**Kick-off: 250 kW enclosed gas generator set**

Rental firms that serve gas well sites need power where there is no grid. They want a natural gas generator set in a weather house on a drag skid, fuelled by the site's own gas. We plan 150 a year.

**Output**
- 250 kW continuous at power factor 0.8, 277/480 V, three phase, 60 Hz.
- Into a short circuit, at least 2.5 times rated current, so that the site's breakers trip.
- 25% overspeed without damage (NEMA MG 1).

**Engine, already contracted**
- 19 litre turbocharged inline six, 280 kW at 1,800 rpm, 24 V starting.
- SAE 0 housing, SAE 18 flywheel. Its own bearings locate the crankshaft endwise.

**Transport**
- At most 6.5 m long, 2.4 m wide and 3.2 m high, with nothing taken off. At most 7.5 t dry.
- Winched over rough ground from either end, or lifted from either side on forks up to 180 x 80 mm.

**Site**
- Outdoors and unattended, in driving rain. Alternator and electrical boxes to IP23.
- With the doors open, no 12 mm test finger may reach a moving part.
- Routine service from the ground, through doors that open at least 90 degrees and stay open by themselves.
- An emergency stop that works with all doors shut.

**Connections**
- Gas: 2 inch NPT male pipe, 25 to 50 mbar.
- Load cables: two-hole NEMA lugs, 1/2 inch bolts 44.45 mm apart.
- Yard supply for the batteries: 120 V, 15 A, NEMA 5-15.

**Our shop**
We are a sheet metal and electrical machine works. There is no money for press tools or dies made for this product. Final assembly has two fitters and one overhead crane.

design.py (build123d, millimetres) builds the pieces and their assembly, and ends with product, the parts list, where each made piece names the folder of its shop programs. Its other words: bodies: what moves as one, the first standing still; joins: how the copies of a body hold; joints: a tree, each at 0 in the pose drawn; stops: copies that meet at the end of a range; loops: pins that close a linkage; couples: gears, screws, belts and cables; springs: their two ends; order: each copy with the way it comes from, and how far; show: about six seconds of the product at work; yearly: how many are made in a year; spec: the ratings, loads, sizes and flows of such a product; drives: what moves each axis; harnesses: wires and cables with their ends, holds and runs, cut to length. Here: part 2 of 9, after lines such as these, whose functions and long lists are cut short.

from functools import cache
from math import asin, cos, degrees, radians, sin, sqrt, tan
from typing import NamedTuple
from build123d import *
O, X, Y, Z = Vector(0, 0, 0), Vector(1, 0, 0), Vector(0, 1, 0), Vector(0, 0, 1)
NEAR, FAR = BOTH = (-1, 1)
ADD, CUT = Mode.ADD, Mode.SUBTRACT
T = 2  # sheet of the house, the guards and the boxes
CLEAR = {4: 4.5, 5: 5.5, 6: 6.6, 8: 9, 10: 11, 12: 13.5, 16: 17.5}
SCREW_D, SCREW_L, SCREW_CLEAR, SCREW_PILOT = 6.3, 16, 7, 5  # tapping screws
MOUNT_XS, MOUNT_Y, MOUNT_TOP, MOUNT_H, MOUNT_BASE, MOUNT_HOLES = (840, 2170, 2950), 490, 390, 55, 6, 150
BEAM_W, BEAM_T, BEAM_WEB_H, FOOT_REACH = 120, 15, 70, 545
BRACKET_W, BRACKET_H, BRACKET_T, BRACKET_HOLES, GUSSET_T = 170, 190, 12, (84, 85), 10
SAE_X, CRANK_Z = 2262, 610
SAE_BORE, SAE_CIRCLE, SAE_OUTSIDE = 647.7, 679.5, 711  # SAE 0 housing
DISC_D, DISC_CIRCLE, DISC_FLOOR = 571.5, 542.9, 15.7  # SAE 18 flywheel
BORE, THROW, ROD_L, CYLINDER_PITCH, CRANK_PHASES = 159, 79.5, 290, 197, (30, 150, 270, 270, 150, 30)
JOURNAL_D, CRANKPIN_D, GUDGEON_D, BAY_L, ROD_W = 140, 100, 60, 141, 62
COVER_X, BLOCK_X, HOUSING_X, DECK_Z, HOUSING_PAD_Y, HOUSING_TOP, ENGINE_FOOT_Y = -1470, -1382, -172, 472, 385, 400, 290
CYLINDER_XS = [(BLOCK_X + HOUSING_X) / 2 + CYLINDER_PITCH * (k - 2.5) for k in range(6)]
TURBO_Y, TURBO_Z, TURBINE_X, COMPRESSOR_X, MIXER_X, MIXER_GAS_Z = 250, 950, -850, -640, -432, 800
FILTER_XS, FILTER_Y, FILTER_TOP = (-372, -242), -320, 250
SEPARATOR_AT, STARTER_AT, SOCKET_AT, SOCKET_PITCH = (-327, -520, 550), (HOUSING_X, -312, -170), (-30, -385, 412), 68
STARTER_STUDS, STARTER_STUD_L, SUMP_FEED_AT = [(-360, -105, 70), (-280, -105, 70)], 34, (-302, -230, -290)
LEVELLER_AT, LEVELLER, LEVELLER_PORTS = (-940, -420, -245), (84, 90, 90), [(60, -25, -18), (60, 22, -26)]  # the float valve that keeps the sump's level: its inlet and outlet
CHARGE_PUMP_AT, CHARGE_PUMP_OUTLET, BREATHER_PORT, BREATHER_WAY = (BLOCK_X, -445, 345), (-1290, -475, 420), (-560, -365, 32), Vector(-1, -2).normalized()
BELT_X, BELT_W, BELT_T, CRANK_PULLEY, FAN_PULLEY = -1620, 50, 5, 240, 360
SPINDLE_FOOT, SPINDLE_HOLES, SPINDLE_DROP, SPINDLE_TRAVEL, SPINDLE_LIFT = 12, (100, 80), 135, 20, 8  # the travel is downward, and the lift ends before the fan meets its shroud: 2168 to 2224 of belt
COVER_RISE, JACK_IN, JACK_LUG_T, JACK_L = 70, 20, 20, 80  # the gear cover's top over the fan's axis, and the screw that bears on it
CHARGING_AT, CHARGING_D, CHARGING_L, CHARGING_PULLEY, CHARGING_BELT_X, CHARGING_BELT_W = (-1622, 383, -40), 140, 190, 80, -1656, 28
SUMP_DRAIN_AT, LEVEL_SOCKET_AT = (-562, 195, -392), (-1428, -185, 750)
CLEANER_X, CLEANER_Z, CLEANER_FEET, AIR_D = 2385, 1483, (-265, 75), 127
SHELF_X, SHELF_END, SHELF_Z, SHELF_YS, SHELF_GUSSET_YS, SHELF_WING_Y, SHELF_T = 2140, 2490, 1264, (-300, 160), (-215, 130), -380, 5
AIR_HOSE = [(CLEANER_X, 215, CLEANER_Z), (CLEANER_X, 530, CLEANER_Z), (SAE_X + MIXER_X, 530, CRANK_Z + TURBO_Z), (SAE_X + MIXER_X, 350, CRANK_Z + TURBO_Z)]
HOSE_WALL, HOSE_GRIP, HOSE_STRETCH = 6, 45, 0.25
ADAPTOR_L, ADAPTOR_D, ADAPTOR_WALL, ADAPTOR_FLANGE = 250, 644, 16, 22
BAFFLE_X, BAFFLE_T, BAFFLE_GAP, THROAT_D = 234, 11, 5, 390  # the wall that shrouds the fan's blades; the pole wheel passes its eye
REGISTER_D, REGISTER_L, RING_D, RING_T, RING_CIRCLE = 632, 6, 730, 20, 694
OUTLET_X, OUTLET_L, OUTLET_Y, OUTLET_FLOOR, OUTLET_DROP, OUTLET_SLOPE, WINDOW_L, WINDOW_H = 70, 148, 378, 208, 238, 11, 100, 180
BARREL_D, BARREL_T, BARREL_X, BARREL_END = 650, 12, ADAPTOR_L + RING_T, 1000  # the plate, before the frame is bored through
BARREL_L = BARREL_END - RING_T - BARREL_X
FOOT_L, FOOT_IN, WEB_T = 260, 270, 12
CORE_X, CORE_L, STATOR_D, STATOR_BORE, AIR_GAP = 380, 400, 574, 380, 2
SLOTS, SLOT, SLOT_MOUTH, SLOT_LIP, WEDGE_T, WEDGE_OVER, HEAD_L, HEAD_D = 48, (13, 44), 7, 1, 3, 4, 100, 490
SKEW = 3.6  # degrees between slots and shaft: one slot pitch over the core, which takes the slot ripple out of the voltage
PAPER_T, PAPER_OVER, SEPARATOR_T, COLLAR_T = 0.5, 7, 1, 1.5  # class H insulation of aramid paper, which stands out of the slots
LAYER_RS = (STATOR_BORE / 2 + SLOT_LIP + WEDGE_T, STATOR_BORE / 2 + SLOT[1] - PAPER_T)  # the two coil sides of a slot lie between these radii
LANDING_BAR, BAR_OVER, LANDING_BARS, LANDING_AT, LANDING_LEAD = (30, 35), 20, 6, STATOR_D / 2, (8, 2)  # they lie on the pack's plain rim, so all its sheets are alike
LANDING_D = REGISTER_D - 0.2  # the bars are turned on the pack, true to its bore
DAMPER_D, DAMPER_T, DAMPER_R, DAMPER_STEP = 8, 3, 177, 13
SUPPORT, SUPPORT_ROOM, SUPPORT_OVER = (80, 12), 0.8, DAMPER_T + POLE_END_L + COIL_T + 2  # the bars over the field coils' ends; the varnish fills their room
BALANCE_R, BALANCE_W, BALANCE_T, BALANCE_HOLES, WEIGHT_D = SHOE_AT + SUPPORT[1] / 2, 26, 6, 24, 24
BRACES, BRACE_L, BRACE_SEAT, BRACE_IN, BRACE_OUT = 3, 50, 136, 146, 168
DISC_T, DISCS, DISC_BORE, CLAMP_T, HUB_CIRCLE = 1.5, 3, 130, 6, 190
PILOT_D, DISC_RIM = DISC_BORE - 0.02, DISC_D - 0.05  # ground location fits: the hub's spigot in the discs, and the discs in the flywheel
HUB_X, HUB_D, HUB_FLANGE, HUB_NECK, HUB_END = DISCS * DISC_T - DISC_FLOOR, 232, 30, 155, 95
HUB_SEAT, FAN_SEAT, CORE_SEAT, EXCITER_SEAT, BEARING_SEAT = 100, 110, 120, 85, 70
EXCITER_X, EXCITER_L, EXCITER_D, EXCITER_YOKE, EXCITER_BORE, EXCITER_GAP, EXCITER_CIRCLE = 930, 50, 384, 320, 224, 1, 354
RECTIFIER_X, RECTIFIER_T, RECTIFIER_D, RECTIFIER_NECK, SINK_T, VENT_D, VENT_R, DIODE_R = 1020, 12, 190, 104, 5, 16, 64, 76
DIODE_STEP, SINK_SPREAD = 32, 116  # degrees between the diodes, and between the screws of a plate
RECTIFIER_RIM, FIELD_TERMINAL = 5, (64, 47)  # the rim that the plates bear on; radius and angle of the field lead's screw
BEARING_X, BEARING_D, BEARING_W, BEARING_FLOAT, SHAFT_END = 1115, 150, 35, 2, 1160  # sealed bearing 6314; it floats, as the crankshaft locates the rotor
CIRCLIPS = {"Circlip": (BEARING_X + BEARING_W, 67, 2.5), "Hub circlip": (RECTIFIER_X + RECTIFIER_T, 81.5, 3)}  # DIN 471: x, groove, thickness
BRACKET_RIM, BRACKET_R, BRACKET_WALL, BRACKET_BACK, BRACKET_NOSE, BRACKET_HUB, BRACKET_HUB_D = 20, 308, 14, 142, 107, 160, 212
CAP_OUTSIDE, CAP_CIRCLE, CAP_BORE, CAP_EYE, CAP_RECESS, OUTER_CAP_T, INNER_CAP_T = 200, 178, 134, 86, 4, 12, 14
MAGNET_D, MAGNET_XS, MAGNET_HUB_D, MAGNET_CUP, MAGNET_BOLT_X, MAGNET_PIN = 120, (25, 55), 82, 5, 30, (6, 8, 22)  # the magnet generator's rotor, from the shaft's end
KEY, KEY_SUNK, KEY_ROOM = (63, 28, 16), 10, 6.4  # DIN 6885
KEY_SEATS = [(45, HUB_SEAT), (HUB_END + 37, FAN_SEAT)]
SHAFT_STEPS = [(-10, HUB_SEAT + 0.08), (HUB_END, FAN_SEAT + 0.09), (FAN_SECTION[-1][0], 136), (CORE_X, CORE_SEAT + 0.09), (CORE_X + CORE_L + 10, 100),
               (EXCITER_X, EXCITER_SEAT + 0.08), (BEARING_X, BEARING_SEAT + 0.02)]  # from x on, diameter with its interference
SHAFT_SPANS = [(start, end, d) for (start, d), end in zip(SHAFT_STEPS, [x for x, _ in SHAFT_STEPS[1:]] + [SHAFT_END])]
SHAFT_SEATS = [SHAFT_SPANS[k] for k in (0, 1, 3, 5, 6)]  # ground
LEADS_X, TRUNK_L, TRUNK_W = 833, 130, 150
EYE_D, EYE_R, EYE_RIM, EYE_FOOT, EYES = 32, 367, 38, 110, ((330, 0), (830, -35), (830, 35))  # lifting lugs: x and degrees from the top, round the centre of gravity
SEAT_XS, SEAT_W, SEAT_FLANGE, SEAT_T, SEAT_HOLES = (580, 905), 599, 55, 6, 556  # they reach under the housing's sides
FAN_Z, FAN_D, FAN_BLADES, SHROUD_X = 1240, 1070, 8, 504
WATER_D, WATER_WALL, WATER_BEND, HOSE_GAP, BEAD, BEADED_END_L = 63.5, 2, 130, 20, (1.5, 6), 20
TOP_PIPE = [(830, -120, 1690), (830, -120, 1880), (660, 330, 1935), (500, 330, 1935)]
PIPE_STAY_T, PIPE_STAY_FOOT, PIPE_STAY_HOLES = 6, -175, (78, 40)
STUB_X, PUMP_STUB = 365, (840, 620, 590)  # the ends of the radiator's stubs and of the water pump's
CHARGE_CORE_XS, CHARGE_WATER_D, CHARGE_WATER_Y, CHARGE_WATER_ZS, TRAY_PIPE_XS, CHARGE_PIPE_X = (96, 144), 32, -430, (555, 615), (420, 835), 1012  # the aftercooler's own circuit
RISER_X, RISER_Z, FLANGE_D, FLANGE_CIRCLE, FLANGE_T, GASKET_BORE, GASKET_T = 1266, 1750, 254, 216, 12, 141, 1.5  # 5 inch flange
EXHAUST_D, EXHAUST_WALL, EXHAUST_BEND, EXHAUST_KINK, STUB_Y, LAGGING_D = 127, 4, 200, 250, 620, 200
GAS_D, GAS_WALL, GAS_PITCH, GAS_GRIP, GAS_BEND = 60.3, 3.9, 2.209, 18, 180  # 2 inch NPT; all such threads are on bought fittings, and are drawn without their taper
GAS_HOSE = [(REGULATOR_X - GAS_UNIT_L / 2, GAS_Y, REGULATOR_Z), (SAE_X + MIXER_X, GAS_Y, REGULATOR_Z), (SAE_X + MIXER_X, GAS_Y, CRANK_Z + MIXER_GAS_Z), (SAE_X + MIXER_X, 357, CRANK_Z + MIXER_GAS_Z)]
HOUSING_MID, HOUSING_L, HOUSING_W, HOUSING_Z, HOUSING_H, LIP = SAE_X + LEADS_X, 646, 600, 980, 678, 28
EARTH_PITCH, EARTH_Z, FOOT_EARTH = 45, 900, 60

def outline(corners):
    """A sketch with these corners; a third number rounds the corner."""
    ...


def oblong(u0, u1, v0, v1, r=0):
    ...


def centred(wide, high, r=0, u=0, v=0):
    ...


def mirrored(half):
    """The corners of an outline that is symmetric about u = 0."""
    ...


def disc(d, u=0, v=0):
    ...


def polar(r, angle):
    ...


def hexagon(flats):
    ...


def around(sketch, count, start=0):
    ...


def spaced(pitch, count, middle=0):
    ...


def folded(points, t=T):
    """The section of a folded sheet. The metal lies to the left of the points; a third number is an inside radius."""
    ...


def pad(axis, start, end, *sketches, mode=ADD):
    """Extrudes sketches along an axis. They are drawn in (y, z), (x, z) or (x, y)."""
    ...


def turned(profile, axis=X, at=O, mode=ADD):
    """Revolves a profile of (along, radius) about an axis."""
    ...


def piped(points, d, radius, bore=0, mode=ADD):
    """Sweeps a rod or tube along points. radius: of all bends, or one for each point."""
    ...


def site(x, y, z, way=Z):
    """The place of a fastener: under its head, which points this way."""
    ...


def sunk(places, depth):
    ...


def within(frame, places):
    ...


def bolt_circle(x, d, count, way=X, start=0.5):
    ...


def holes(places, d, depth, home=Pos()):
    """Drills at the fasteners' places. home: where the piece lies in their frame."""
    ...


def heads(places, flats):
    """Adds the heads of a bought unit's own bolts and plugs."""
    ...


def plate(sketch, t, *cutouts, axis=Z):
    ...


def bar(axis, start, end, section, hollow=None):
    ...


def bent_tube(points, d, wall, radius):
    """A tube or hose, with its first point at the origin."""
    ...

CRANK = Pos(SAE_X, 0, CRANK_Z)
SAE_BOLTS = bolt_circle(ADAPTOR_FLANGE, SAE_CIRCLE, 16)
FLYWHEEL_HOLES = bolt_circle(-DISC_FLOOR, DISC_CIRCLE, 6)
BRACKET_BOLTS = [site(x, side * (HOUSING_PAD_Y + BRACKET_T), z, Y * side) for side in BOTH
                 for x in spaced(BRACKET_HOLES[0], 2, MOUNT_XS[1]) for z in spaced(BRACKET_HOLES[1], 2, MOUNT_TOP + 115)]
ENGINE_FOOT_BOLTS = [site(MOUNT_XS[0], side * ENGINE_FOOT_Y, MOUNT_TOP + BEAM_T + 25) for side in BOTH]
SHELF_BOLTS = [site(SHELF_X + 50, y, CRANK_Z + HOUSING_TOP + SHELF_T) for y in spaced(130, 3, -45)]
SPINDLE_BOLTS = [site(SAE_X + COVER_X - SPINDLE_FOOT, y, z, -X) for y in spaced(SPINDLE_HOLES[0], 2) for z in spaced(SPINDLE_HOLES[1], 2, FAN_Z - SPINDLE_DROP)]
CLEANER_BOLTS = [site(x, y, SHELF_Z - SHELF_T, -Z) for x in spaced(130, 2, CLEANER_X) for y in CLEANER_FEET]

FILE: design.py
def hose_bead(d, end, way):
    """The bead to SAE J1231 at the end of a pipe or stub, which points this way. The hose's clip sits behind it."""
    high, long = BEAD
    turned([(0, d / 2 - 1), (0, d / 2), (-long / 3, d / 2 + high), (-2 * long / 3, d / 2 + high), (-long, d / 2), (-long, d / 2 - 1)], way, Vector(end))


def union(d, at, way):
    """A screwed union on a pipe of diameter d."""
    place = site(*at, way)
    for start, long, section in ((-d, 2 * d, disc(d + 6)), (-0.7 * d, d / 2, hexagon(d + 10)), (0.2 * d, d / 2, hexagon(d + 10))):
        extrude(place * Pos(0, 0, start) * outline(section), long, dir=way)


def sensor(at, way, long=60):
    """A screwed-in sender with its plug. Gives the place where its lead leaves."""
    at, way = Vector(at), Vector(way).normalized()
    heads([site(*at, way)], 24)
    for start, end, d in ((-12, long, 15), (long / 2, long - 8, 21)):
        extrude(site(*at + way * start, way) * disc(d), end - start, dir=way)
    return at + way * (long - 2)


def crankcase():
    """With the sump, and the covers of the cam followers."""
    with BuildPart() as case:
        pad(X, BLOCK_X, HOUSING_X, mirrored([(235, -130), (235, 130, 60), (165, 290, 60), (165, DECK_Z)]))
        for x in CYLINDER_XS[1:]:  # ribs over the main bearings
            pad(X, x - CYLINDER_PITCH / 2 - 9, x - CYLINDER_PITCH / 2 + 9, mirrored([(244, -130), (244, 150, 40), (176, 330), (165, DECK_Z - 20)]))
        pad(X, BLOCK_X, HOUSING_X, disc(56, -185, 270), centred(356, 16, 4, v=DECK_Z - 10), centred(496, 18, 4, v=-121))  # oil gallery, deck and sump rails
        pad(X, BLOCK_X + 50, HOUSING_X - 30, mirrored([(170, -420, 40), (215, -142), (246, -142), (246, -130)]))
        heads([site(x, side * 234, -142, -Z) for x in spaced(CYLINDER_PITCH / 2, 11, CYLINDER_XS[2] + 108) for side in BOTH], 14)
        pad(Y, SUMP_FEED_AT[1], -180, disc(40, *SUMP_FEED_AT[::2]))
        pad(Y, 150, SUMP_DRAIN_AT[1], disc(30, *SUMP_DRAIN_AT[::2]))
        pad(Y, -184, -160, *[centred(160, 116, 16, x, 388) for x in CYLINDER_XS])
        extrude([Plane.XZ.offset(184) * outline(centred(110, 76, 20, x, 388)) for x in CYLINDER_XS], 14, dir=-Y, taper=25)
        heads([site(x + along, -184, z, -Y) for x in CYLINDER_XS for along in spaced(66, 3) for z in spaced(94, 2, 388)], 13)
        pad(Y, 230, 245, *[centred(140, 170, 30, x, 10) for x in CYLINDER_XS])  # hand holes
        heads([site(x + along, 245, z, Y) for x in CYLINDER_XS for along in spaced(100, 2) for z in spaced(130, 2, 10)], 14)
        pad(Y, -222, -185, *[disc(36, x, 270) for x in CYLINDER_XS])
        heads([site(x, -222, 270, -Y) for x in CYLINDER_XS], 19)
        pad(X, BLOCK_X, BLOCK_X + 12, [(-50, DECK_Z), (5, DECK_Z), (5, 1155, 12), (-50, 1155, 12)])  # lifting bracket
        pad(X, BLOCK_X, BLOCK_X + 12, *[disc(16, -22, z) for z in (1065, 1120)], mode=CUT)
    return case.part


def flywheel_housing():
    """A round bell, with pads for the mounts and the cleaner's shelf, the pockets of starter and barring gear, and the harness bracket."""
    with BuildPart() as housing:
        turned([(HOUSING_X, 0), (HOUSING_X, 336, 24), (-30, 346, 5), (-30, SAE_OUTSIDE / 2, 3), (0, SAE_OUTSIDE / 2), (0, 0)])
        pad(X, HOUSING_X, -12, mirrored([(280, -185), (HOUSING_PAD_Y, -185, 12), (HOUSING_PAD_Y, 95, 40), (300, 150)]))
        pad(X, -126, -12, [(-215, 260), (-215, HOUSING_TOP), (140, HOUSING_TOP, 5), (150, 290)])
        loft([Pos(-54, -226, z) * outline(centred(long, wide, 6)) for z, long, wide in ((220, 104, 76), (HOUSING_TOP, 96, 66))])
        heads([site(x, -241, HOUSING_TOP) for x in spaced(50, 2, -54)], 18)
        pad(X, HOUSING_X + 14, -30, *[Rot(0, 0, turn) * outline(oblong(320, 354, -7, 7, 4)) for turn in (35, 55, 235, 260, 280, 305)])  # ribs
        pad(X, HOUSING_X, HOUSING_X + 70, disc(136, *STARTER_AT[1:]))
        pad(X, -104, -20, disc(150, -338, 56))
        pad(X, -116, -16, [(-306, 150), (-272, 320, 90), (-170, 350), (-170, 250)])
        pad(X, -112, -24, [(-344, 110), (-344, 186, 4), (-270, 215), (-270, 110)])
        pad(X, HOUSING_X, HOUSING_X + 60, disc(42, -392, 88))  # ear for the vent hose's stay
        x, y, z = SOCKET_AT
        pad(X, x - 36, x - 30, [(y - 40, z - 42, 15), (y + 75, z - 50, 20), (-285, 170), (-250, 220), (y + 105, z - 15, 20), (y + 40, z + 10, 20), (y + 40, z + 108, 24), (y - 40, z + 108, 24)])
        for d, rise in ((52, 0), (42, SOCKET_PITCH)):
            turned([(-30, 0), (-30, d / 2 - 2), (-15, d / 2 - 2), (-15, d / 2), (-7, d / 2), (-7, d / 2 - 3), (-4, d / 2 - 3), (-4, d / 2), (0, d / 2), (0, 0)], at=Vector(x, y, z + rise))
            pad(X, x - 30, x - 24, Pos(y, z + rise) * outline(hexagon(d + 4)))
    return housing.part


def gear_case():
    """With the front feet, the covers of its spare drives, and the aftercooler's pump."""
    foot_z, (x, y, z) = MOUNT_TOP + BEAM_T - CRANK_Z, CHARGE_PUMP_AT
    with BuildPart() as case:
        pad(X, COVER_X, BLOCK_X, mirrored([(240, foot_z), (250, 0), (330, 200, 120), (150, 480, 60), (80, FAN_Z - CRANK_Z + COVER_RISE, 50)]))
        pad(X, COVER_X, BLOCK_X, oblong(-ENGINE_FOOT_Y - 30, ENGINE_FOOT_Y + 30, foot_z, foot_z + 25))
        pad(X, COVER_X + 30, BLOCK_X, [(-280, 170), (y - 15, z - 80), (y, z + 85), (-140, 480)], disc(180, y, z))
        pad(X, BLOCK_X - 10, BLOCK_X + 8, oblong(-372, -200, -150, 185, 30))
        pad(X, BLOCK_X, BLOCK_X + 24, centred(130, 170, 45, -298, -55), centred(130, 110, 14, -298, 110))
        heads([site(BLOCK_X + 24, across, up, X) for across in spaced(84, 2, -300) for up in (-110, 0, 75, 145)], 16)
        turned([(0, 0), (0, 86), (18, 86), (18, 52, 6), (60, 46, 16), (60, 30), (120, 30, 4), (120, 0)], at=Vector(CHARGE_PUMP_AT))
        heads(within(Pos(0, y, z), bolt_circle(x + 18, 140, 6)), 16)
        pad(X, x, CHARGE_PUMP_OUTLET[0], disc(CHARGE_WATER_D + 12, *CHARGE_PUMP_OUTLET[1:]))
        suction = Vector(CHARGE_PIPE_X, CHARGE_WATER_Y, CHARGE_WATER_ZS[1]) - CRANK.position
        piped([(x + 100, y, z), (-1125, y, z), (-1125, suction.Y, suction.Z), suction], CHARGE_WATER_D, 45)
        union(CHARGE_WATER_D, (x + 160, y, z), X)
        hose_bead(CHARGE_WATER_D, suction, -X)
        holes([site(*suction, -X)], CHARGE_WATER_D - 6, 40)
    return case.part


def filter_head():
    middle, long = sum(FILTER_XS) / 2, FILTER_XS[1] - FILTER_XS[0]
    with BuildPart() as head:
        for x in FILTER_XS:
            turned([(0, 0), (0, 63), (10, 63), (10, 59), (16, 59), (16, 62), (30, 62), (30, 0)], Z, Vector(x, FILTER_Y, FILTER_TOP))
        loft([Pos(middle, 0, FILTER_TOP + rise) * outline(oblong(-long / 2 - rim, long / 2 + rim, FILTER_Y - rim, -120, rim - 4)) for rise, rim in ((24, 64), (80, 60), (125, 40))])
        pad(Z, FILTER_TOP + 110, FILTER_TOP + 134, *[disc(26, x, FILTER_Y - 18) for x in spaced(42, 3, FILTER_XS[1] - 20)])
        heads([site(x, FILTER_Y - 18, FILTER_TOP + 134) for x in spaced(42, 3, FILTER_XS[1] - 20)], 16)
        pad(Z, 428, 433, oblong(-425, -265, -300, -160, 6))  # drip shield
        piped([(FILTER_XS[0] - 30, -290, FILTER_TOP + 60), (-580, -290, FILTER_TOP + 60), (-580, -170, FILTER_TOP + 60)], 20, 30)  # oil to the gallery
        union(20, (-480, -290, FILTER_TOP + 60), X)
    return head.part


def side_fittings():
    """Ignition module with its two plugs, the breather's ribbed housing, and the dipstick beside the filler tube."""
    with BuildPart() as fittings:
        pad(Y, -322, -225, oblong(-1090, -700, -105, 185, 24))
        pad(Y, -335, -322, oblong(-1070, -730, 50, 170, 14), *[centred(320, 16, 5, -900, z) for z in spaced(32, 4, -28)])
        heads([site(x, -322, z, -Y) for x in (-1074, -716) for z in (-88, 30)], 13)
        for z in spaced(100, 2, 105):
            pad(X, -700, -625, centred(70, 84, 6, -305, z))
            pad(X, -625, -617, *[centred(12, 84, 2, y, z) for y in spaced(22, 3, -305)])
            pad(Y, -348, -335, centred(44, 30, 4, -662, z))
        knee = Vector(BREATHER_PORT) - BREATHER_WAY * 42
        pad(Y, -372, -225, oblong(-650, -445, -96, 4, 14))
        for rib in spaced(40, 3, -46):
            pad(Z, rib - 5, rib + 5, oblong(-658, -438, -382, -230, 12))
        heads([site(along, -372, up, -Y) for along in spaced(55, 4, -548) for up in spaced(40, 2, -46)], 13)
        piped([knee - Z * 45, knee, BREATHER_PORT], 40, 24)
        piped([(-780, -215, 120), (-780, -262, 190), (-850, -262, 400)], 34, 60)
        turned([(0, 0), (0, 24), (22, 24, 4), (22, 0)], Z, Vector(-848, -262, 392))
        pad(Z, 236, 254, disc(48, -798, -262), oblong(-806, -790, -262, -190))
        piped([(-742, -215, 130), (-742, -250, 190), (-790, -250, 455)], 10, 30)
        x, y, z = Y * LEVELLER[1] / 2 + LEVELLER_AT
        pad(X, x - 30, x + 30, folded([(-200, z + 45), (y, z + 45), (y, z - 35)], 6))  # the oil leveller's bracket
    return fittings.part


def engine_loom():
    """Senders for speed, oil pressure and heat, and their leads to the trunk, which runs from the ignition module to the two sockets."""
    trunk = [(-960, -280, 170), (-960, -280, 300), (-900, -216, 318), (-470, -216, 318), (-440, -216, 462), (-150, -216, 462), (-140, -300, 420), (SOCKET_AT[0] - 70, SOCKET_AT[1], SOCKET_AT[2]),
             (SOCKET_AT[0] - 33, *SOCKET_AT[1:])]
    with BuildPart() as loom:
        piped(trunk, 22, 24)
        piped([(-175, -216, 462), (-130, -260, 500), (-115, SOCKET_AT[1], SOCKET_AT[2] + SOCKET_PITCH), (SOCKET_AT[0] - 33, SOCKET_AT[1], SOCKET_AT[2] + SOCKET_PITCH)], 15, 24)
        for y in (-196, -172):
            piped([(-185, y + 40, 440), (-146, y, 420), (-146, y - 22, 250)], 16, 24)
        speed = sensor((-138, -262, 214), (0, -0.6, 0.8), 70)
        overspeed = sensor((-138, -368, 106), (0, -0.1, 1), 70)
        piped([speed, speed + (0, -22, 28), (-138, -362, 280), overspeed + (0, -3, 30), overspeed], 9, 18)
        for x in spaced(48, 2, -228):
            lead = sensor((x, -275, FILTER_TOP + 125), Z, 64)
            piped([lead, lead + Z * 45, (x, -216, 490), (x, -216, 462)], 8, 14)
        for x, y in ((-188, -392), (-168, -366)):  # plugs of the loom, beside the filter
            piped([(-130, -335, 417), (x, y, 350), (x, y, 270)], 9, 30)
            turned([(0, 0), (0, 7), (12, 10), (60, 10), (70, 6), (70, 0)], Z, Vector(x, y, 215))
        for drop in (0, 26):
            piped([(-690, -322, 150 - 3 * drop), (-760, -356 - drop / 2, 120 - drop), (-880 - drop, -356 - drop / 2, 110 - drop), (-880 - drop, -340, 225 + drop), (-960, -280, 235 + drop)], 11, 36)
        piped([(-835, -180, 440), (-835, -350, 440), (-860, -350, 305), (-1020, -345, 190), (-1020, -310, 150)], 11, 30)
        piped([(-852, -350, 345), (-872, -352, 250), (-840, -300, 170)], 9, 30)
        union(11, (-845, -350, 386), Vector(25, 0, 135).normalized())
    return loom.part


def water_fittings():
    """Water pump, oil cooler and thermostat housing."""
    (water_x, water_y, water_z), (pump_x, pump_y, pump_z) = [Vector(p) - CRANK.position for p in (TOP_PIPE[0], PUMP_STUB)]
    with BuildPart() as fittings:
        pad(X, BLOCK_X, -1150, disc(150, 270, 190))  # water pump
        piped([(-1280, 270, 190), (-1280, pump_y, pump_z), (pump_x, pump_y, pump_z)], WATER_D, 60)
        hose_bead(WATER_D, (pump_x, pump_y, pump_z), -X)
        pad(X, -1120, -330, disc(140, 245, 270))  # oil cooler
        pad(Z, 470, 800, centred(84, 130, 30, water_x + 4, water_y))  # thermostat housing
        pad(Z, 800, water_z - HOSE_GAP, disc(WATER_D, water_x, water_y))
        hose_bead(WATER_D, (water_x, water_y, water_z - HOSE_GAP), Z)
        lug = CRANK.inverse() * PIPE_STAY * Pos(0, PIPE_STAY_T / 2, 0)
        extrude(lug * (Plane.XZ * outline(oblong(0, 98, PIPE_STAY_FOOT, PIPE_STAY_FOOT + 80, 8))), 12, dir=lug.y_axis.direction)  # for the top pipe's stay
        holes([site(water_x, water_y, water_z - HOSE_GAP), site(pump_x, pump_y, pump_z, -X)], WATER_D - 8, 50)
        holes(sunk(PIPE_STAY_BOLTS, PIPE_STAY_T), 8, 12, CRANK)
    return fittings.part


def make_engine_block():
    """The castings, and all that is fast on them."""
    sections = [crankcase(), flywheel_housing(), gear_case(), water_fittings(), filter_head(), side_fittings(), engine_loom()]
    with BuildPart() as block:
        add(sections)
        turned([(COVER_X, 0), (COVER_X, JOURNAL_D / 2 + 0.1), (-150, JOURNAL_D / 2 + 0.1), (-150, SAE_BORE / 2), (0, SAE_BORE / 2), (0, 0)], mode=CUT)
        extrude([Plane.YZ.offset(x - BAY_L / 2) * outline(mirrored([(185, -160), (185, 175, 130)])) for x in CYLINDER_XS], BAY_L, dir=X, mode=CUT)
        pad(Z, 0, DECK_Z, *[disc(BORE, x) for x in CYLINDER_XS], mode=CUT)
        pad(X, BLOCK_X + 58, HOUSING_X - 38, mirrored([(163, -412, 34), (205, -150)]), mode=CUT)
        holes(sunk(SAE_BOLTS, ADAPTOR_FLANGE), 12, 26)
        holes(sunk(BRACKET_BOLTS, BRACKET_T), 16, 32, CRANK)
        holes(sunk(SHELF_BOLTS, SHELF_T), 12, 26, CRANK)
        holes(sunk(SPINDLE_BOLTS, SPINDLE_FOOT), 12, 26, CRANK)
        holes(ENGINE_FOOT_BOLTS, CLEAR[16], 25, CRANK)
    return block.part


def make_crankshaft():
    """With its flywheel, damper and pulley."""
    r, web = JOURNAL_D / 2, outline(mirrored([(70, -122, 30), (125, -50, 20), (62, THROW + 58, 50)]))
    with BuildPart() as crank:
        turned([(CHARGING_BELT_X - 6, 0), (CHARGING_BELT_X - 6, CRANK_PULLEY / 2), (BELT_X + BELT_W + 18, CRANK_PULLEY / 2),
                (BELT_X + BELT_W + 18, 170), (BELT_X + 115, 170), (BELT_X + 115, r), (-135, r),
                (-135, 315), (-100, 315), (-100, 302), (-8, 302), (-8, DISC_D / 2), (-DISC_FLOOR, DISC_D / 2), (-DISC_FLOOR, 245), (-50, 235), (-50, 0)])
        for x, phase in zip(CYLINDER_XS, CRANK_PHASES):
            pad(X, x - BAY_L / 2 + 2, x + BAY_L / 2 - 2, Rot(0, 0, phase) * web)
            pad(X, x - ROD_W / 2 - 0.2, x + ROD_W / 2 + 0.2, disc(400), mode=CUT)
            pad(X, x - ROD_W / 2 - 1, x + ROD_W / 2 + 1, disc(CRANKPIN_D, *polar(THROW, 90 + phase)))
        holes(FLYWHEEL_HOLES, 16, 32)
    return crank.part


def make_connecting_rod():
    with BuildPart() as rod:
        pad(X, -18, 18, mirrored([(32, 0), (22, ROD_L)]))
        for side in BOTH:
            pad(X, side * 7, side * 18, mirrored([(18, 85, 8), (13, ROD_L - 58, 8)]), mode=CUT)
        pad(X, -ROD_W / 2, ROD_W / 2, disc(CRANKPIN_D + 36), centred(CRANKPIN_D + 54, 70, 8), disc(GUDGEON_D + 26, 0, ROD_L))
        pad(X, -ROD_W / 2, ROD_W / 2, disc(CRANKPIN_D + 0.2), disc(GUDGEON_D + 0.2, 0, ROD_L), mode=CUT)
    return rod.part


def make_piston():
    r, crown = BORE / 2 - 0.1, DECK_Z - THROW - ROD_L - 2
    with BuildPart() as piston:
        turned([(-55, 0), (-55, r), (crown, r), (crown, 55), (crown - 25, 48, 12), (crown - 25, 0)], Z)
        for z in spaced(12, 3, crown - 28):
            turned(oblong(z, z + 3, r - 2, r), Z, mode=CUT)
        pad(Z, -55, 55, centred(ROD_W + 1, 126, 12), mode=CUT)
        pad(X, -ROD_W, ROD_W, disc(GUDGEON_D))
    return piston.part


def make_cylinder_head():
    """With its rocker housing, cover and ignition coil."""
    with BuildPart() as head:
        pad(Z, 245, 315, centred(170, 270, 35))
        fillet(head.edges().group_by(Axis.Z)[-1], 20)
        pad(Z, 0, 150, centred(CYLINDER_PITCH - 4, 330, 12))
        pad(Z, 150, 245, centred(184, 290, 30))
        pad(Z, 315, 350, disc(48))
        pad(Z, 315, 322, *[Pos(0, y) * outline(hexagon(16)) for y in spaced(170, 2)])
    return head.part


def make_aftercooler():
    """Intake manifold, cooler housing and its cover, with the throttle and the duct from the compressor."""
    middle, length, y = -622, 1000, -325
    cover = [(825, length - 30, 190, y), (865, length - 90, 180, y + 4), (925, 620, 170, y + 25), (1000, 380, 165, y + 60), (1070, 290, 150, y + 90), (1100, 220, 100, y + 110)]  # z, long, wide, y
    with BuildPart() as cooler:
        loft([Pos(middle, at, z) * outline(centred(long, wide, 40)) for z, long, wide, at in cover])
        pad(Z, 710, 815, centred(length, 210, 30, middle, y))
        pad(Z, 808, 825, centred(length + 24, 240, 35, middle, y))
        pad(Z, 752, 762, centred(length + 12, 222, 32, middle, y))
        pad(Z, 825, 833, *[Pos(x, y + side * 108) * outline(hexagon(14)) for x in spaced(70, 14, middle) for side in BOTH])
        pad(X, BLOCK_X + 60, HOUSING_X - 10, [(-165, 500), (-165, 610), (-230, 630), (-230, 712), (-400, 712), (-370, 600, 60), (-260, 500, 40)])
        pad(Y, -200, TURBO_Y - 140, disc(116, COMPRESSOR_X, TURBO_Z + 70))
        pad(Y, -70, 30, centred(150, 150, 20, COMPRESSOR_X, TURBO_Z + 70))
        pad(X, COMPRESSOR_X, COMPRESSOR_X + 190, disc(90, -20, TURBO_Z + 70))  # throttle actuator
        pad(Z, 967, 1087, oblong(-600, -445, -235, -160, 8))
        pad(X, -445, -437, disc(40, -200, 1030))  # plug
        pad(X, -443, -437, centred(13, 13, 0, -200, 1030), mode=CUT)
        pad(Z, 1060, 1104, disc(44, -614, -280))
        piped([(-1085, -395, 835), (-1085, -395, 925), (-1300, -470, 985), (-1420, -174, 880), (-1420, -174, 800)], 10, 30)  # vent line
        piped([(-1085, -400, 735), (-1085, -475, 735), (-1085, *CHARGE_PUMP_OUTLET[1:]), CHARGE_PUMP_OUTLET], CHARGE_WATER_D, 40)  # water from its pump
        union(CHARGE_WATER_D, (-1085, -475, 560), Z)
        pad(X, -985, -620, folded([(-380, 662), (-432, 662), (-432, 622)], 4), oblong(-425, -350, 584, 588))  # rail and tray of the ignition leads
        for x in spaced(80, 4, -802):
            pad(Z, 588, 658, disc(26, x, -405))
            piped([(x, -405, 586), (x, -405, 548), (x + 55, -350, 535), (x + 55, -280, 535)], 10, 18)
        heads([site(x, -432, 640, -Y) for x in spaced(160, 3, -802)], 13)
        heads([site(HOUSING_X - 10, y, z, X) for y, z in ((-195, 530), (-195, 590), (-262, 680))], 16)
        outlet = Vector(CHARGE_PIPE_X, CHARGE_WATER_Y, CHARGE_WATER_ZS[0]) - CRANK.position
        piped([(-1020, -400, 735), (-1020, -475, 735), (-1020, -475, outlet.Z), (-1150, outlet.Y, outlet.Z), outlet], CHARGE_WATER_D, 40)  # and to the radiator
        hose_bead(CHARGE_WATER_D, outlet, -X)
        holes([site(*outlet, -X)], CHARGE_WATER_D - 6, 40)
    return cooler.part


def make_exhaust_manifold():
    """With the turbine and its outlet elbow."""
    outlet, top = RISER_X - SAE_X, RISER_Z - GASKET_T - CRANK_Z
    with BuildPart() as manifold:
        turned([(CYLINDER_XS[0] - 60, 0), (CYLINDER_XS[0] - 60, 55, 30), (CYLINDER_XS[-1] + 60, 55, 30), (CYLINDER_XS[-1] + 60, 0)], at=Vector(0, TURBO_Y, 550))
        pad(Y, 165, TURBO_Y, *[centred(80, 70, 15, x, 550) for x in CYLINDER_XS])
        pad(Z, 550, TURBO_Z - 80, centred(76, 90, 20, TURBINE_X, TURBO_Y))
        turned([(-50, 0), (-50, 135, 45), (50, 135, 45), (50, 55), (150, 55), (150, 0)], at=Vector(TURBINE_X, TURBO_Y, TURBO_Z))
        elbow = [(TURBINE_X - 40, TURBO_Y, TURBO_Z), (outlet, TURBO_Y, TURBO_Z), (outlet, TURBO_Y, top)]
        piped(elbow, EXHAUST_D + 10, 90)
        pad(Z, top - FLANGE_T, top, disc(FLANGE_D, outlet, TURBO_Y))
        piped(elbow, EXHAUST_D - 4, 90, mode=CUT)
        holes(RISER_BOLTS, CLEAR[16], 2 * FLANGE_T + GASKET_T, CRANK)
    return manifold.part


def make_compressor():
    """With the gas mixer on its inlet."""
    air, gas = AIR_HOSE[-1][1] + HOSE_GRIP, GAS_HOSE[-1][1] + GAS_GRIP
    with BuildPart() as compressor:
        turned([(TURBINE_X + 150, 0), (TURBINE_X + 150, 135, 45), (COMPRESSOR_X + 60, 135, 45), (COMPRESSOR_X + 60, 68),
                (MIXER_X - 90, 68), (MIXER_X - 90, 90), (MIXER_X + 90, 90, 20), (MIXER_X + 90, 0)],
               at=Vector(0, TURBO_Y, TURBO_Z))
        pad(Y, TURBO_Y - 140, TURBO_Y, disc(104, COMPRESSOR_X, TURBO_Z + 70))
        pad(Z, MIXER_GAS_Z - 45, TURBO_Z - 40, centred(90, 110, 15, MIXER_X, TURBO_Y))
        for end, d, z in ((air, AIR_D, TURBO_Z), (gas, GAS_D, MIXER_GAS_Z)):
            pad(Y, TURBO_Y, end, disc(d, MIXER_X, z))
            pad(Y, TURBO_Y - 20, end, disc(d - 8, MIXER_X, z), mode=CUT)
        pad(Z, MIXER_GAS_Z, TURBO_Z, disc(44, MIXER_X, TURBO_Y + 10), mode=CUT)
    return compressor.part


def make_oil_filter():
    with BuildPart() as can:
        turned([(0, 0), (0, 61), (-10, 61), (-10, 59), (-290, 59, 18), (-290, 0)], Z)
    return can.part

def make_starter():
    with BuildPart() as starter:
        turned([(0, 0), (0, 66), (-90, 66), (-90, 62), (-400, 62, 15), (-400, 0)])
        pad(X, -390, -240, centred(90, 70, 14, -85, 35))  # solenoid
        pad(Z, 70, 70 + STARTER_STUD_L, *[disc(12, x, y) for x, y, _ in STARTER_STUDS])
    return starter.part


def make_charging_alternator():
    """With its bracket on the gear cover. It swings on the lower bolt to tension its belt, and the upper one clamps it in a slot."""
    r, (x, y, _) = CHARGING_D / 2, CHARGING_AT
    back = COVER_X - x
    with BuildPart() as alternator:
        turned([(0, 0), (0, r - 14), (16, r), (CHARGING_L - 20, r), (CHARGING_L, r - 12), (CHARGING_L, 0)])
        pad(X, 24, 60, *around(oblong(r - 3, r, -4, 4), 18), mode=CUT)  # vents
        pad(X, back - 10, back, oblong(190 - y, r + 30, -105, 110, 15))
        pad(X, back - 10, back - 4, centred(50, 11, 5, 0, 90), mode=CUT)
        pad(X, back, back + 8, *[Pos(0, z) * outline(hexagon(16)) for z in (-88, 90)])
        pad(X, 0, 40, disc(20.1), mode=CUT)
        pad(X, 29.9, 40.1, disc(30.5), mode=CUT)
    return alternator.part


def make_charging_pulley():
    front, r = CHARGING_BELT_X - CHARGING_AT[0] - 4, CHARGING_PULLEY / 2
    with BuildPart() as pulley:
        turned([(front, 0), (front, r), (-2, r), (-2, 10), (30, 10), (30, 15), (40, 15), (40, 0)])
    return pulley.part


def make_breather():
    """Oil separator of the crankcase, with its vent hose."""
    with BuildPart() as breather:
        turned([(0, 0), (0, 52, 12), (150, 52), (150, 57), (165, 57), (165, 0)], Z)
        pad(Z, 165, 173, oblong(-260, 45, -35, 90, 10))
        for z in (45, 105):  # gussets
            pad(Z, z, z + 5, [(0, 0), (45, 20), (45, 90), (0, 90)])
        piped([(0, 0, 170), (0, 0, 230), (115, 30, 195), (195, 35, 40), (192, 35, -245), (90, 30, -700)], 42, 42)
        stay = HOUSING_X - SEPARATOR_AT[0]  # from the flywheel housing to the hose's clip
        pad(X, stay - 3, stay, oblong(33, 160, -480, -440, 4))
        pad(Z, -472, -448, disc(54, 144, 33))
        pad(X, stay, stay + 6, Pos(72, -460) * outline(hexagon(13)))
        for z in spaced(55, 4, -115):  # seams of the hose's wrap
            pad(Z, z, z + 3, disc(47, 193.5, 35))
    return breather.part


def make_breather_hose():
    start = Vector(SEPARATOR_AT) + (-100, 0, 165)
    way = [start, start - Z * 80, (-670, -560, 350), (-700, -565, 30), BREATHER_WAY * 40 + BREATHER_PORT, BREATHER_PORT]
    return bent_tube(way, 36, 4, (0, 150, 420, 150, 150, 0))


def make_oil_leveller():
    long, deep, high = LEVELLER
    with BuildPart() as leveller:
        pad(Y, -deep / 2, deep / 2, centred(long, high, 12))
        pad(Z, high / 2, high / 2 + 6, centred(long - 14, deep - 14, 6))
        heads([site(x, y, high / 2 + 6) for x in spaced(long - 30, 2) for y in spaced(deep - 30, 2)], 8)
        for x, y, z in LEVELLER_PORTS:
            pad(X, 0, x, Pos(y, z) * outline(hexagon(27)))
    return leveller.part


def make_sight_glass():
    with BuildPart() as glass:
        turned([(0, 0), (0, 41), (-10, 41, 3), (-10, 33), (-6, 32), (-9, 0)], Y)
        heads([site(x, -8, z, -Y) for x, z in (polar(37, 45 + 90 * k) for k in range(4))], 7)
    return glass.part


def make_leveller_hose():
    start, (x, y, z) = Vector(LEVELLER_AT) + LEVELLER_PORTS[1], SUMP_FEED_AT
    return bent_tube([start, start + X * 110, (-560, start.Y, z - 10), (x, start.Y, z), SUMP_FEED_AT], 26, 4, 110)


def make_drain_hose():
    return bent_tube([(0, 0, 0), (0, 0, -120), (20, 25, -624), (20, 285, -624)], 28, 4, 70)


def make_air_cleaner():
    with BuildPart() as cleaner:
        turned([(-480, 0), (-480, 146, 12), (-445, 148), (-445, 160, 6), (-345, 164), (-345, 178), (-322, 178), (-322, 160), (150, 160, 25), (150, 110), (205, 95), (205, AIR_D / 2),
                (AIR_HOSE[0][1] + HOSE_GRIP, AIR_D / 2), (AIR_HOSE[0][1] + HOSE_GRIP, 0)], Y)
        for y in CLEANER_FEET:
            pad(Y, y - 32, y + 32, mirrored([(85, SHELF_Z - CLEANER_Z), (95, -110)]))
            pad(Z, SHELF_Z - CLEANER_Z + 8, -150, *[centred(30, 22, 0, side * 97, flute) for side in BOTH for flute in spaced(28, 2, y)],
                *[centred(20, 12, 0, flute, y + side * 32) for side in BOTH for flute in spaced(26, 6)], mode=CUT)  # leaves the foot's ribs
            for rib in spaced(15, 5, y):
                turned(oblong(rib - 3, rib + 3, 150, 169), Y)
        pad(Y, -440, -345, *around(oblong(150, 171, -2, 2), 16, 11))
        pad(Y, -466, -440, *around(oblong(144, 157, -1.5, 1.5), 12, 15))  # gussets on the cover's step
        pad(Y, -345, -333, *around(oblong(172, 175, -11, 11), 36), mode=CUT)  # pockets in its rim
        pad(Y, -482, -480, *around([(6, 0), (25, -2), (95, 0), (25, 2)], 8))
        pad(Y, -395, -345, *around(oblong(154, 184, -20, 20, 3), 2))  # catches, each under a bridge with two gussets
        pad(Y, -352, -315, *around(oblong(148, 196, -36, 36, 6), 2))
        for side in BOTH:
            for z in (-35, 31):
                pad(Z, z, z + 4, [(side * 156, -390), (side * 165, -390), (side * 192, -352), (side * 156, -352)])
        pad(Y, -375, -345, *[rib for turn in spaced(5, 3, 45) for rib in around(oblong(150, 170, -1.5, 1.5), 4, turn)])  # short ribs at the cover's lugs
        pad(Y, *CLEANER_FEET, *[Rot(0, 0, turn) * outline(oblong(155, 168, -2, 2)) for turn in spaced(76, 2, -90)])  # stringers beside the inlet
        turned([(-435, 128), (-435, 152), (135, 152), (135, 128)], Y, mode=CUT)  # room round the element
        pad(Y, -420, 300, disc(AIR_D - 8), mode=CUT)
        pad(Z, -175, -110, *[centred(130, 50, 8, 0, y) for y in spaced(66, 3, sum(CLEANER_FEET) / 2)], mode=CUT)  # inlet
        holes(sunk(CLEANER_BOLTS, SHELF_T), 10, 20, Pos(CLEANER_X, 0, CLEANER_Z))
    return cleaner.part


def make_cleaner_shelf():
    home, high = Pos(SAE_X, 0, CRANK_Z + HOUSING_TOP), SHELF_Z - SHELF_T - CRANK_Z - HOUSING_TOP
    with BuildPart() as shelf:
        pad(Y, SHELF_GUSSET_YS[0] - 8, SHELF_GUSSET_YS[1] + SHELF_T + 8, folded([(SHELF_X - SAE_X, 0), (0, 0), (0, high), (40, high)], SHELF_T))
        pad(Z, high, high + SHELF_T, oblong(30, SHELF_END - SAE_X, *SHELF_YS, 5))
        pad(X, -SHELF_T, 0, [(SHELF_GUSSET_YS[0], 15), (SHELF_GUSSET_YS[0], high - 12), (SHELF_WING_Y, high - 12), (SHELF_WING_Y, high - 20)])
        holes(SHELF_BOLTS, CLEAR[12], SHELF_T, home)
        holes(CLEANER_BOLTS, CLEAR[10], SHELF_T, home)
    return shelf.part


def make_shelf_gusset():
    reach, drop, snipe = SHELF_END - SAE_X - 8, SHELF_Z - CRANK_Z - HOUSING_TOP - 4 * SHELF_T, 2 * SHELF_T
    return plate([(snipe, 0), (0, -snipe), (0, -drop), (8, -drop), (reach, -8), (reach, 0)], SHELF_T, axis=Y)


def make_air_hose():
    return bent_tube(AIR_HOSE, AIR_D + 2 * HOSE_WALL, HOSE_WALL + HOSE_STRETCH, 125)


def hose_clip(stub, band=14, worm=(9, 22)):
    r, (high, long) = stub / 2 + HOSE_WALL, worm
    with BuildPart() as clip:
        turned(oblong(-band / 2, band / 2, r - 0.2, r + 0.5), Z)
        pad(Z, -band / 2, band / 2, oblong(r + 0.2, r + high, -long / 2, long / 2))
    return clip.part


def make_air_clip():
    return hose_clip(AIR_D)


# ---------------------------------------------------------------- Alternator

HUB_BOLTS = bolt_circle(-DISC_FLOOR - CLAMP_T, HUB_CIRCLE, 8, -X)
RING_BOLTS = bolt_circle(RING_T, RING_CIRCLE, 12)
OUTLET_BOLTS = [site(x, 0, ADAPTOR_D / 2 + T) for x in spaced(90, 2, OUTLET_X + OUTLET_L / 2)]
OUTLET_SCREWS = [site(x, side * (OUTLET_Y + T), 11 - OUTLET_DROP, Y * side) for side in BOTH for x in spaced(90, 2, OUTLET_X + OUTLET_L / 2)]
EXCITER_BOLTS = bolt_circle(0, EXCITER_CIRCLE, 4, -X)
CAP_BOLTS = bolt_circle(OUTER_CAP_T, CAP_CIRCLE, 4)
MAGNET_BOLT, SHAFT_PIN = site(SHAFT_END + MAGNET_BOLT_X, 0, 0, X), site(SHAFT_END, 0, MAGNET_PIN[2], X)
BALANCE_RINGS = [Pos(CORE_X + CORE_L / 2, 0, 0) * Rot(0, 0, turn) * Pos(CORE_L / 2 + SUPPORT_OVER, 0, 0) for turn in (180, 0)]
BALANCE_SPOTS = bolt_circle(BALANCE_T, 2 * BALANCE_R, BALANCE_HOLES, start=0)
SUPPORT_BOLTS = BALANCE_SPOTS[::BALANCE_HOLES // 4]
WEIGHT_SPOTS = [spot for k, spot in enumerate(BALANCE_SPOTS) if k % (BALANCE_HOLES // 4)]
SLOT_PLACES = [Rot(360 * k / SLOTS, 0, 0) * Pos(CORE_L / 2, 0, 0) * Rot(0, 0, SKEW) for k in range(SLOTS)]
SCREEN_BOLTS = bolt_circle(T, 2 * BRACKET_R - 70, 4)
BRACE_ROW = [site(x, 0, BRACE_OUT) for x in spaced(CORE_L / BRACES, BRACES, CORE_L / 2)]
BRACE_BOLTS = [Rot(45 + 90 * k, 0, 0) * bolt for k in range(4) for bolt in BRACE_ROW]
DAMPER_SPOTS = [polar(DAMPER_R, angle) for k in range(4) for angle in spaced(DAMPER_STEP, 4, 90 * k)]
SINKS = [Rot(turn, 0, 0) * Pos(RECTIFIER_T, 0, 0) for turn in (0, 180)]
DIODES, SINK_SCREWS = [[site(SINK_T, *polar(DIODE_R, angle), X) for angle in angles] for angles in (spaced(DIODE_STEP, 3), spaced(SINK_SPREAD, 2))]
VENTS = [disc(VENT_D, 0, side * VENT_R) for side in BOTH]
FIELD_SCREW = site(SINK_T, *polar(*FIELD_TERMINAL), X)


def adaptor_outside():
    r, back = ADAPTOR_D / 2, ADAPTOR_L - ADAPTOR_FLANGE
    return [(-REGISTER_L, SAE_BORE / 2 - 0.05), (0, SAE_BORE / 2 - 0.05), (0, SAE_OUTSIDE / 2), (ADAPTOR_FLANGE, SAE_OUTSIDE / 2), (ADAPTOR_FLANGE, r, 3), (back, r, 3), (back, RING_D / 2),
            (ADAPTOR_L, RING_D / 2), (ADAPTOR_L, REGISTER_D / 2 - 0.05), (ADAPTOR_L + REGISTER_L, REGISTER_D / 2 - 0.05)]


def adaptor_inside(stock=0):
    r = ADAPTOR_D / 2 - ADAPTOR_WALL
    back = [(ADAPTOR_L + REGISTER_L + stock, r - 30)] * bool(stock) + [(ADAPTOR_L + REGISTER_L, r - 40)]
    return [*back, (BAFFLE_X + BAFFLE_T, THROAT_D / 2, 4), (BAFFLE_X, THROAT_D / 2, 4), (BAFFLE_X, r, 10), (-REGISTER_L - stock, r)]


def adaptor_windows():
    return [centred(WINDOW_L, WINDOW_H, 20, OUTLET_X + OUTLET_L / 2, z) for z in spaced(WINDOW_H + 30, 2)]


def make_adaptor():
    with BuildPart() as adaptor:
        turned(adaptor_outside() + adaptor_inside())
        pad(Y, -RING_D, RING_D, *adaptor_windows(), mode=CUT)
        holes(SAE_BOLTS, CLEAR[12], ADAPTOR_FLANGE)
        holes(RING_BOLTS, 12, RING_T + ADAPTOR_FLANGE, Pos(-ADAPTOR_L, 0, 0))
        holes(OUTLET_BOLTS, 8, 2 * ADAPTOR_WALL)
    return adaptor.part


def outlet_roof(y):
    """The height of the outlet guard's inside."""
    return ADAPTOR_D / 2 / cos(radians(OUTLET_SLOPE)) - y * tan(radians(OUTLET_SLOPE))


def make_outlet_guard():
    slots = [centred(36, 10, 0, x, z) for x in spaced(39, 3, OUTLET_L / 2) for middle in spaced(234, 2, 12) for z in spaced(13, 16, middle)]
    with BuildPart() as guard:
        pad(X, 0, OUTLET_L, folded(mirrored([(-OUTLET_Y, -OUTLET_DROP), (-OUTLET_Y, outlet_roof(OUTLET_Y)), (0, outlet_roof(0), ADAPTOR_D / 2)])))
        pad(Y, -RING_D, RING_D, *slots, mode=CUT)
        holes(OUTLET_BOLTS, CLEAR[8], 2 * T, Pos(OUTLET_X, 0, 0))
        holes(OUTLET_SCREWS, SCREW_CLEAR, T, Pos(OUTLET_X, 0, 0))
    return guard.part


def make_guard_cheek():
    r, shoulder = ADAPTOR_D / 2 + 1, OUTLET_Y - 2 * T
    corners = [(180, -OUTLET_FLOOR), (OUTLET_Y, -OUTLET_FLOOR), (OUTLET_Y, outlet_roof(OUTLET_Y) - 2 * T), (shoulder, outlet_roof(shoulder)), (180, outlet_roof(180))]
    return plate(corners, T, disc(2 * r), axis=X)


def make_guard_floor():
    """With two cheeks it shuts the room under the outlet guard, so that no finger gets to the fan"""
    inner = sqrt((ADAPTOR_D / 2 + 1) ** 2 - OUTLET_FLOOR ** 2)
    with BuildPart() as floor:
        pad(X, -OUTLET_L / 2, OUTLET_L / 2, folded([(OUTLET_Y, -OUTLET_DROP), (OUTLET_Y, -OUTLET_FLOOR), (inner, -OUTLET_FLOOR)]))
        holes(OUTLET_SCREWS, SCREW_PILOT, 2 * T, Pos(OUTLET_X + OUTLET_L / 2, 0, 0))
    return floor.part


def make_barrel(bore=REGISTER_D):
    with BuildPart() as barrel:
        turned(oblong(0, BARREL_L, bore / 2, BARREL_D / 2))
        pad(X, *spaced(TRUNK_L - 16, 2, LEADS_X - BARREL_X), mirrored([(0, 0), (TRUNK_W - 16, BARREL_D)]), mode=CUT)
    return barrel.part


def barrel_ring(hole):
    """Welded on the barrel's end. The frame is then relieved, and bored and faced in one setting."""
    with BuildPart() as ring:
        turned(oblong(0, RING_T, REGISTER_D / 2, RING_D / 2))
        holes(RING_BOLTS, hole, RING_T)
    return ring.part


def make_front_ring():
    return barrel_ring(CLEAR[12])


def make_rear_ring():
    return barrel_ring(12)


def make_foot_pad():
    return plate(oblong(-FOOT_L / 2, FOOT_L / 2, FOOT_IN - MOUNT_Y, FOOT_REACH - MOUNT_Y, 15), RING_T, disc(CLEAR[16]), *[disc(10, x) for x in spaced(2 * FOOT_EARTH, 2)])


def make_foot_web():
    sole = MOUNT_TOP + RING_T - CRANK_Z
    return plate([(FOOT_IN + 15, sole), (FOOT_REACH - 15, sole), (FOOT_REACH - 15, sole + 20), (BARREL_D / 2 + 15, 0), (FOOT_IN + 15, 0)], WEB_T, disc(BARREL_D), axis=X)


def make_lifting_lug():
    """For a 2 tonne shackle."""
    foot = sqrt((BARREL_D / 2) ** 2 - (EYE_FOOT / 2) ** 2)
    corners = mirrored([(EYE_FOOT / 2, foot - 5), (EYE_FOOT / 2, foot + 12), (EYE_RIM - 5, EYE_R + EYE_RIM, EYE_RIM - 3)])
    return plate(corners, RING_T, disc(BARREL_D), disc(EYE_D, 0, EYE_R), axis=X)


def make_housing_seat():
    top = HOUSING_Z - CRANK_Z
    with BuildPart() as seat:
        pad(Y, -SEAT_W / 2, SEAT_W / 2, folded([(SEAT_FLANGE, top), (0, top), (0, top - 105)], SEAT_T))
        pad(X, 0, SEAT_T, disc(BARREL_D), mode=CUT)
        holes(HOUSING_BOLTS[:2], CLEAR[10], T + SEAT_T, CRANK * Pos(SEAT_XS[0], 0, 0))
    return seat.part


def make_lead_trunk():
    """One of the two halves of the duct between barrel and terminal housing."""
    foot = sqrt((BARREL_D / 2) ** 2 - (TRUNK_W / 2 - 3 * T) ** 2)
    with BuildPart() as trunk:
        pad(Z, foot, HOUSING_Z - CRANK_Z - 0.5, folded(mirrored([(TRUNK_L / 2, 0.2), (TRUNK_L / 2, TRUNK_W / 2)])))
        pad(X, -TRUNK_L, TRUNK_L, disc(BARREL_D), mode=CUT)
    return trunk.part


def landing_profile():
    """What is turned on the pack's bars, with a lead-in at each end."""
    (long, deep), r = LANDING_LEAD, LANDING_D / 2
    return [(-BAR_OVER, r - deep), (long - BAR_OVER, r), (CORE_L + BAR_OVER - long, r), (CORE_L + BAR_OVER, r - deep)]


def make_landing_bar():
    with BuildPart() as landing:
        pad(X, -BAR_OVER, CORE_L + BAR_OVER, centred(*LANDING_BAR, v=LANDING_AT + LANDING_BAR[1] / 2))
        turned([(-BAR_OVER, 0), *landing_profile(), (CORE_L + BAR_OVER, 0)], mode=Mode.INTERSECT)
    return landing.part


def along_slots(section, mode=ADD):
    """Extrudes a section along each skewed slot of the stator, and past the core's ends."""
    start = Plane.YZ.offset(-CORE_L / 2 - 20) * outline(section)
    add([extrude(place * start, CORE_L + 40, dir=place.x_axis.direction, mode=Mode.PRIVATE) for place in SLOT_PLACES], mode=mode)


def make_stator_core():
    r = STATOR_BORE / 2
    with BuildPart() as core:
        pad(X, 0, CORE_L, disc(STATOR_D))
        pad(X, 0, CORE_L, disc(STATOR_BORE), mode=CUT)
        along_slots(mirrored([(SLOT_MOUTH / 2, r - 2), (SLOT_MOUTH / 2, r + SLOT_LIP), (SLOT[0] / 2, r + SLOT_LIP), (SLOT[0] / 2, r + SLOT[1])]), CUT)  # the lips keep the wedges in
    return core.part


def make_stator_winding():
    """20 turns a phase at two thirds pitch: 277 V at 0.063 Wb a pole."""
    (inner, outer), half = LAYER_RS, SLOT[0] / 2 - PAPER_T
    below, above = spaced(SEPARATOR_T, 2, (inner + outer) / 2)
    with BuildPart() as winding:
        for start, end in ((-HEAD_L, -10), (CORE_L + 10, CORE_L + HEAD_L)):
            turned(oblong(start, end, inner + 2, HEAD_D / 2, 6))
        along_slots(oblong(-half, half, inner, below))
        along_slots(mirrored([(half, above), (half, outer, PAPER_T)]))
    return winding.part


def make_slot_liner():
    (inner, outer), half = LAYER_RS, SLOT[0] / 2
    return bar(X, -CORE_L / 2 - PAPER_OVER, CORE_L / 2 + PAPER_OVER, folded(mirrored([(half, 0), (half, outer + PAPER_T - inner)]), PAPER_T))


def make_slot_separator():
    """It lies between the two coil sides of a slot, which belong to different phases."""
    return plate(centred(CORE_L + 2 * PAPER_OVER, SLOT[0] - 2 * PAPER_T), SEPARATOR_T)


def make_slot_wedge():
    return bar(X, -CORE_L / 2 - WEDGE_OVER, CORE_L / 2 + WEDGE_OVER, centred(SLOT[0] - 0.2, WEDGE_T, v=WEDGE_T / 2))


def shaft_profile(stock=0):
    """stock: left on the seats for grinding."""
    points = []
    for start, end, d in SHAFT_SPANS:
        over = stock * ((start, end, d) in SHAFT_SEATS)
        r, lead = d / 2 + over, 1 + over
        points += [(start, r - lead), (start + lead, r), (end, r)] if end <= CORE_X else [(start, r), (end - lead, r), (end, r - lead)]
    return points


def circlip_grooves():
    return [oblong(x, x + t + 0.15, groove / 2, groove / 2 + 6) for x, groove, t in CIRCLIPS.values()]


def key_outline(x):
    return centred(KEY[0], KEY[1], KEY[1] / 2, x)


def make_shaft():
    with BuildPart() as shaft:
        turned([(SHAFT_STEPS[0][0], 0), *shaft_profile(), (SHAFT_END, 0)])
        for groove in circlip_grooves():
            turned(groove, mode=CUT)
        for x, d in KEY_SEATS:
            pad(Z, d / 2 - KEY_SUNK, d, key_outline(x), mode=CUT)
        holes([site(SHAFT_END, 0, 0, X)], 10, 28)
        holes([SHAFT_PIN], MAGNET_PIN[0], MAGNET_PIN[1] + 3)
    return shaft.part


def make_key():
    return plate(key_outline(0), KEY[2])


def keyway(seat, start, end):
    pad(X, start, end, oblong(-KEY[1] / 2 - 0.02, KEY[1] / 2 + 0.02, 0, seat / 2 + KEY_ROOM), mode=CUT)


def make_coupling_hub():
    r, spigot = HUB_SEAT / 2, PILOT_D / 2
    with BuildPart() as hub:
        turned([(-DISC_FLOOR, r), (-DISC_FLOOR, spigot), (HUB_X, spigot), (HUB_X, HUB_D / 2), (HUB_X + HUB_FLANGE, HUB_D / 2), (HUB_X + HUB_FLANGE, HUB_NECK / 2, 5),
                (HUB_END, HUB_NECK / 2), (HUB_END, r + 1), (HUB_END - 1, r)])
        keyway(HUB_SEAT, -DISC_FLOOR, HUB_END)
        holes(HUB_BOLTS, 16, 2 * HUB_FLANGE)
    return hub.part


def make_flex_disc(stock=0):
    """stock: left on bore and rim for grinding."""
    bolt_holes = around(disc(16.5, HUB_CIRCLE / 2), 8, 22.5) + around(disc(CLEAR[16], DISC_CIRCLE / 2), 6, 30)
    return plate(disc(DISC_RIM + 2 * stock), DISC_T, disc(DISC_BORE - 2 * stock), *bolt_holes, axis=X)
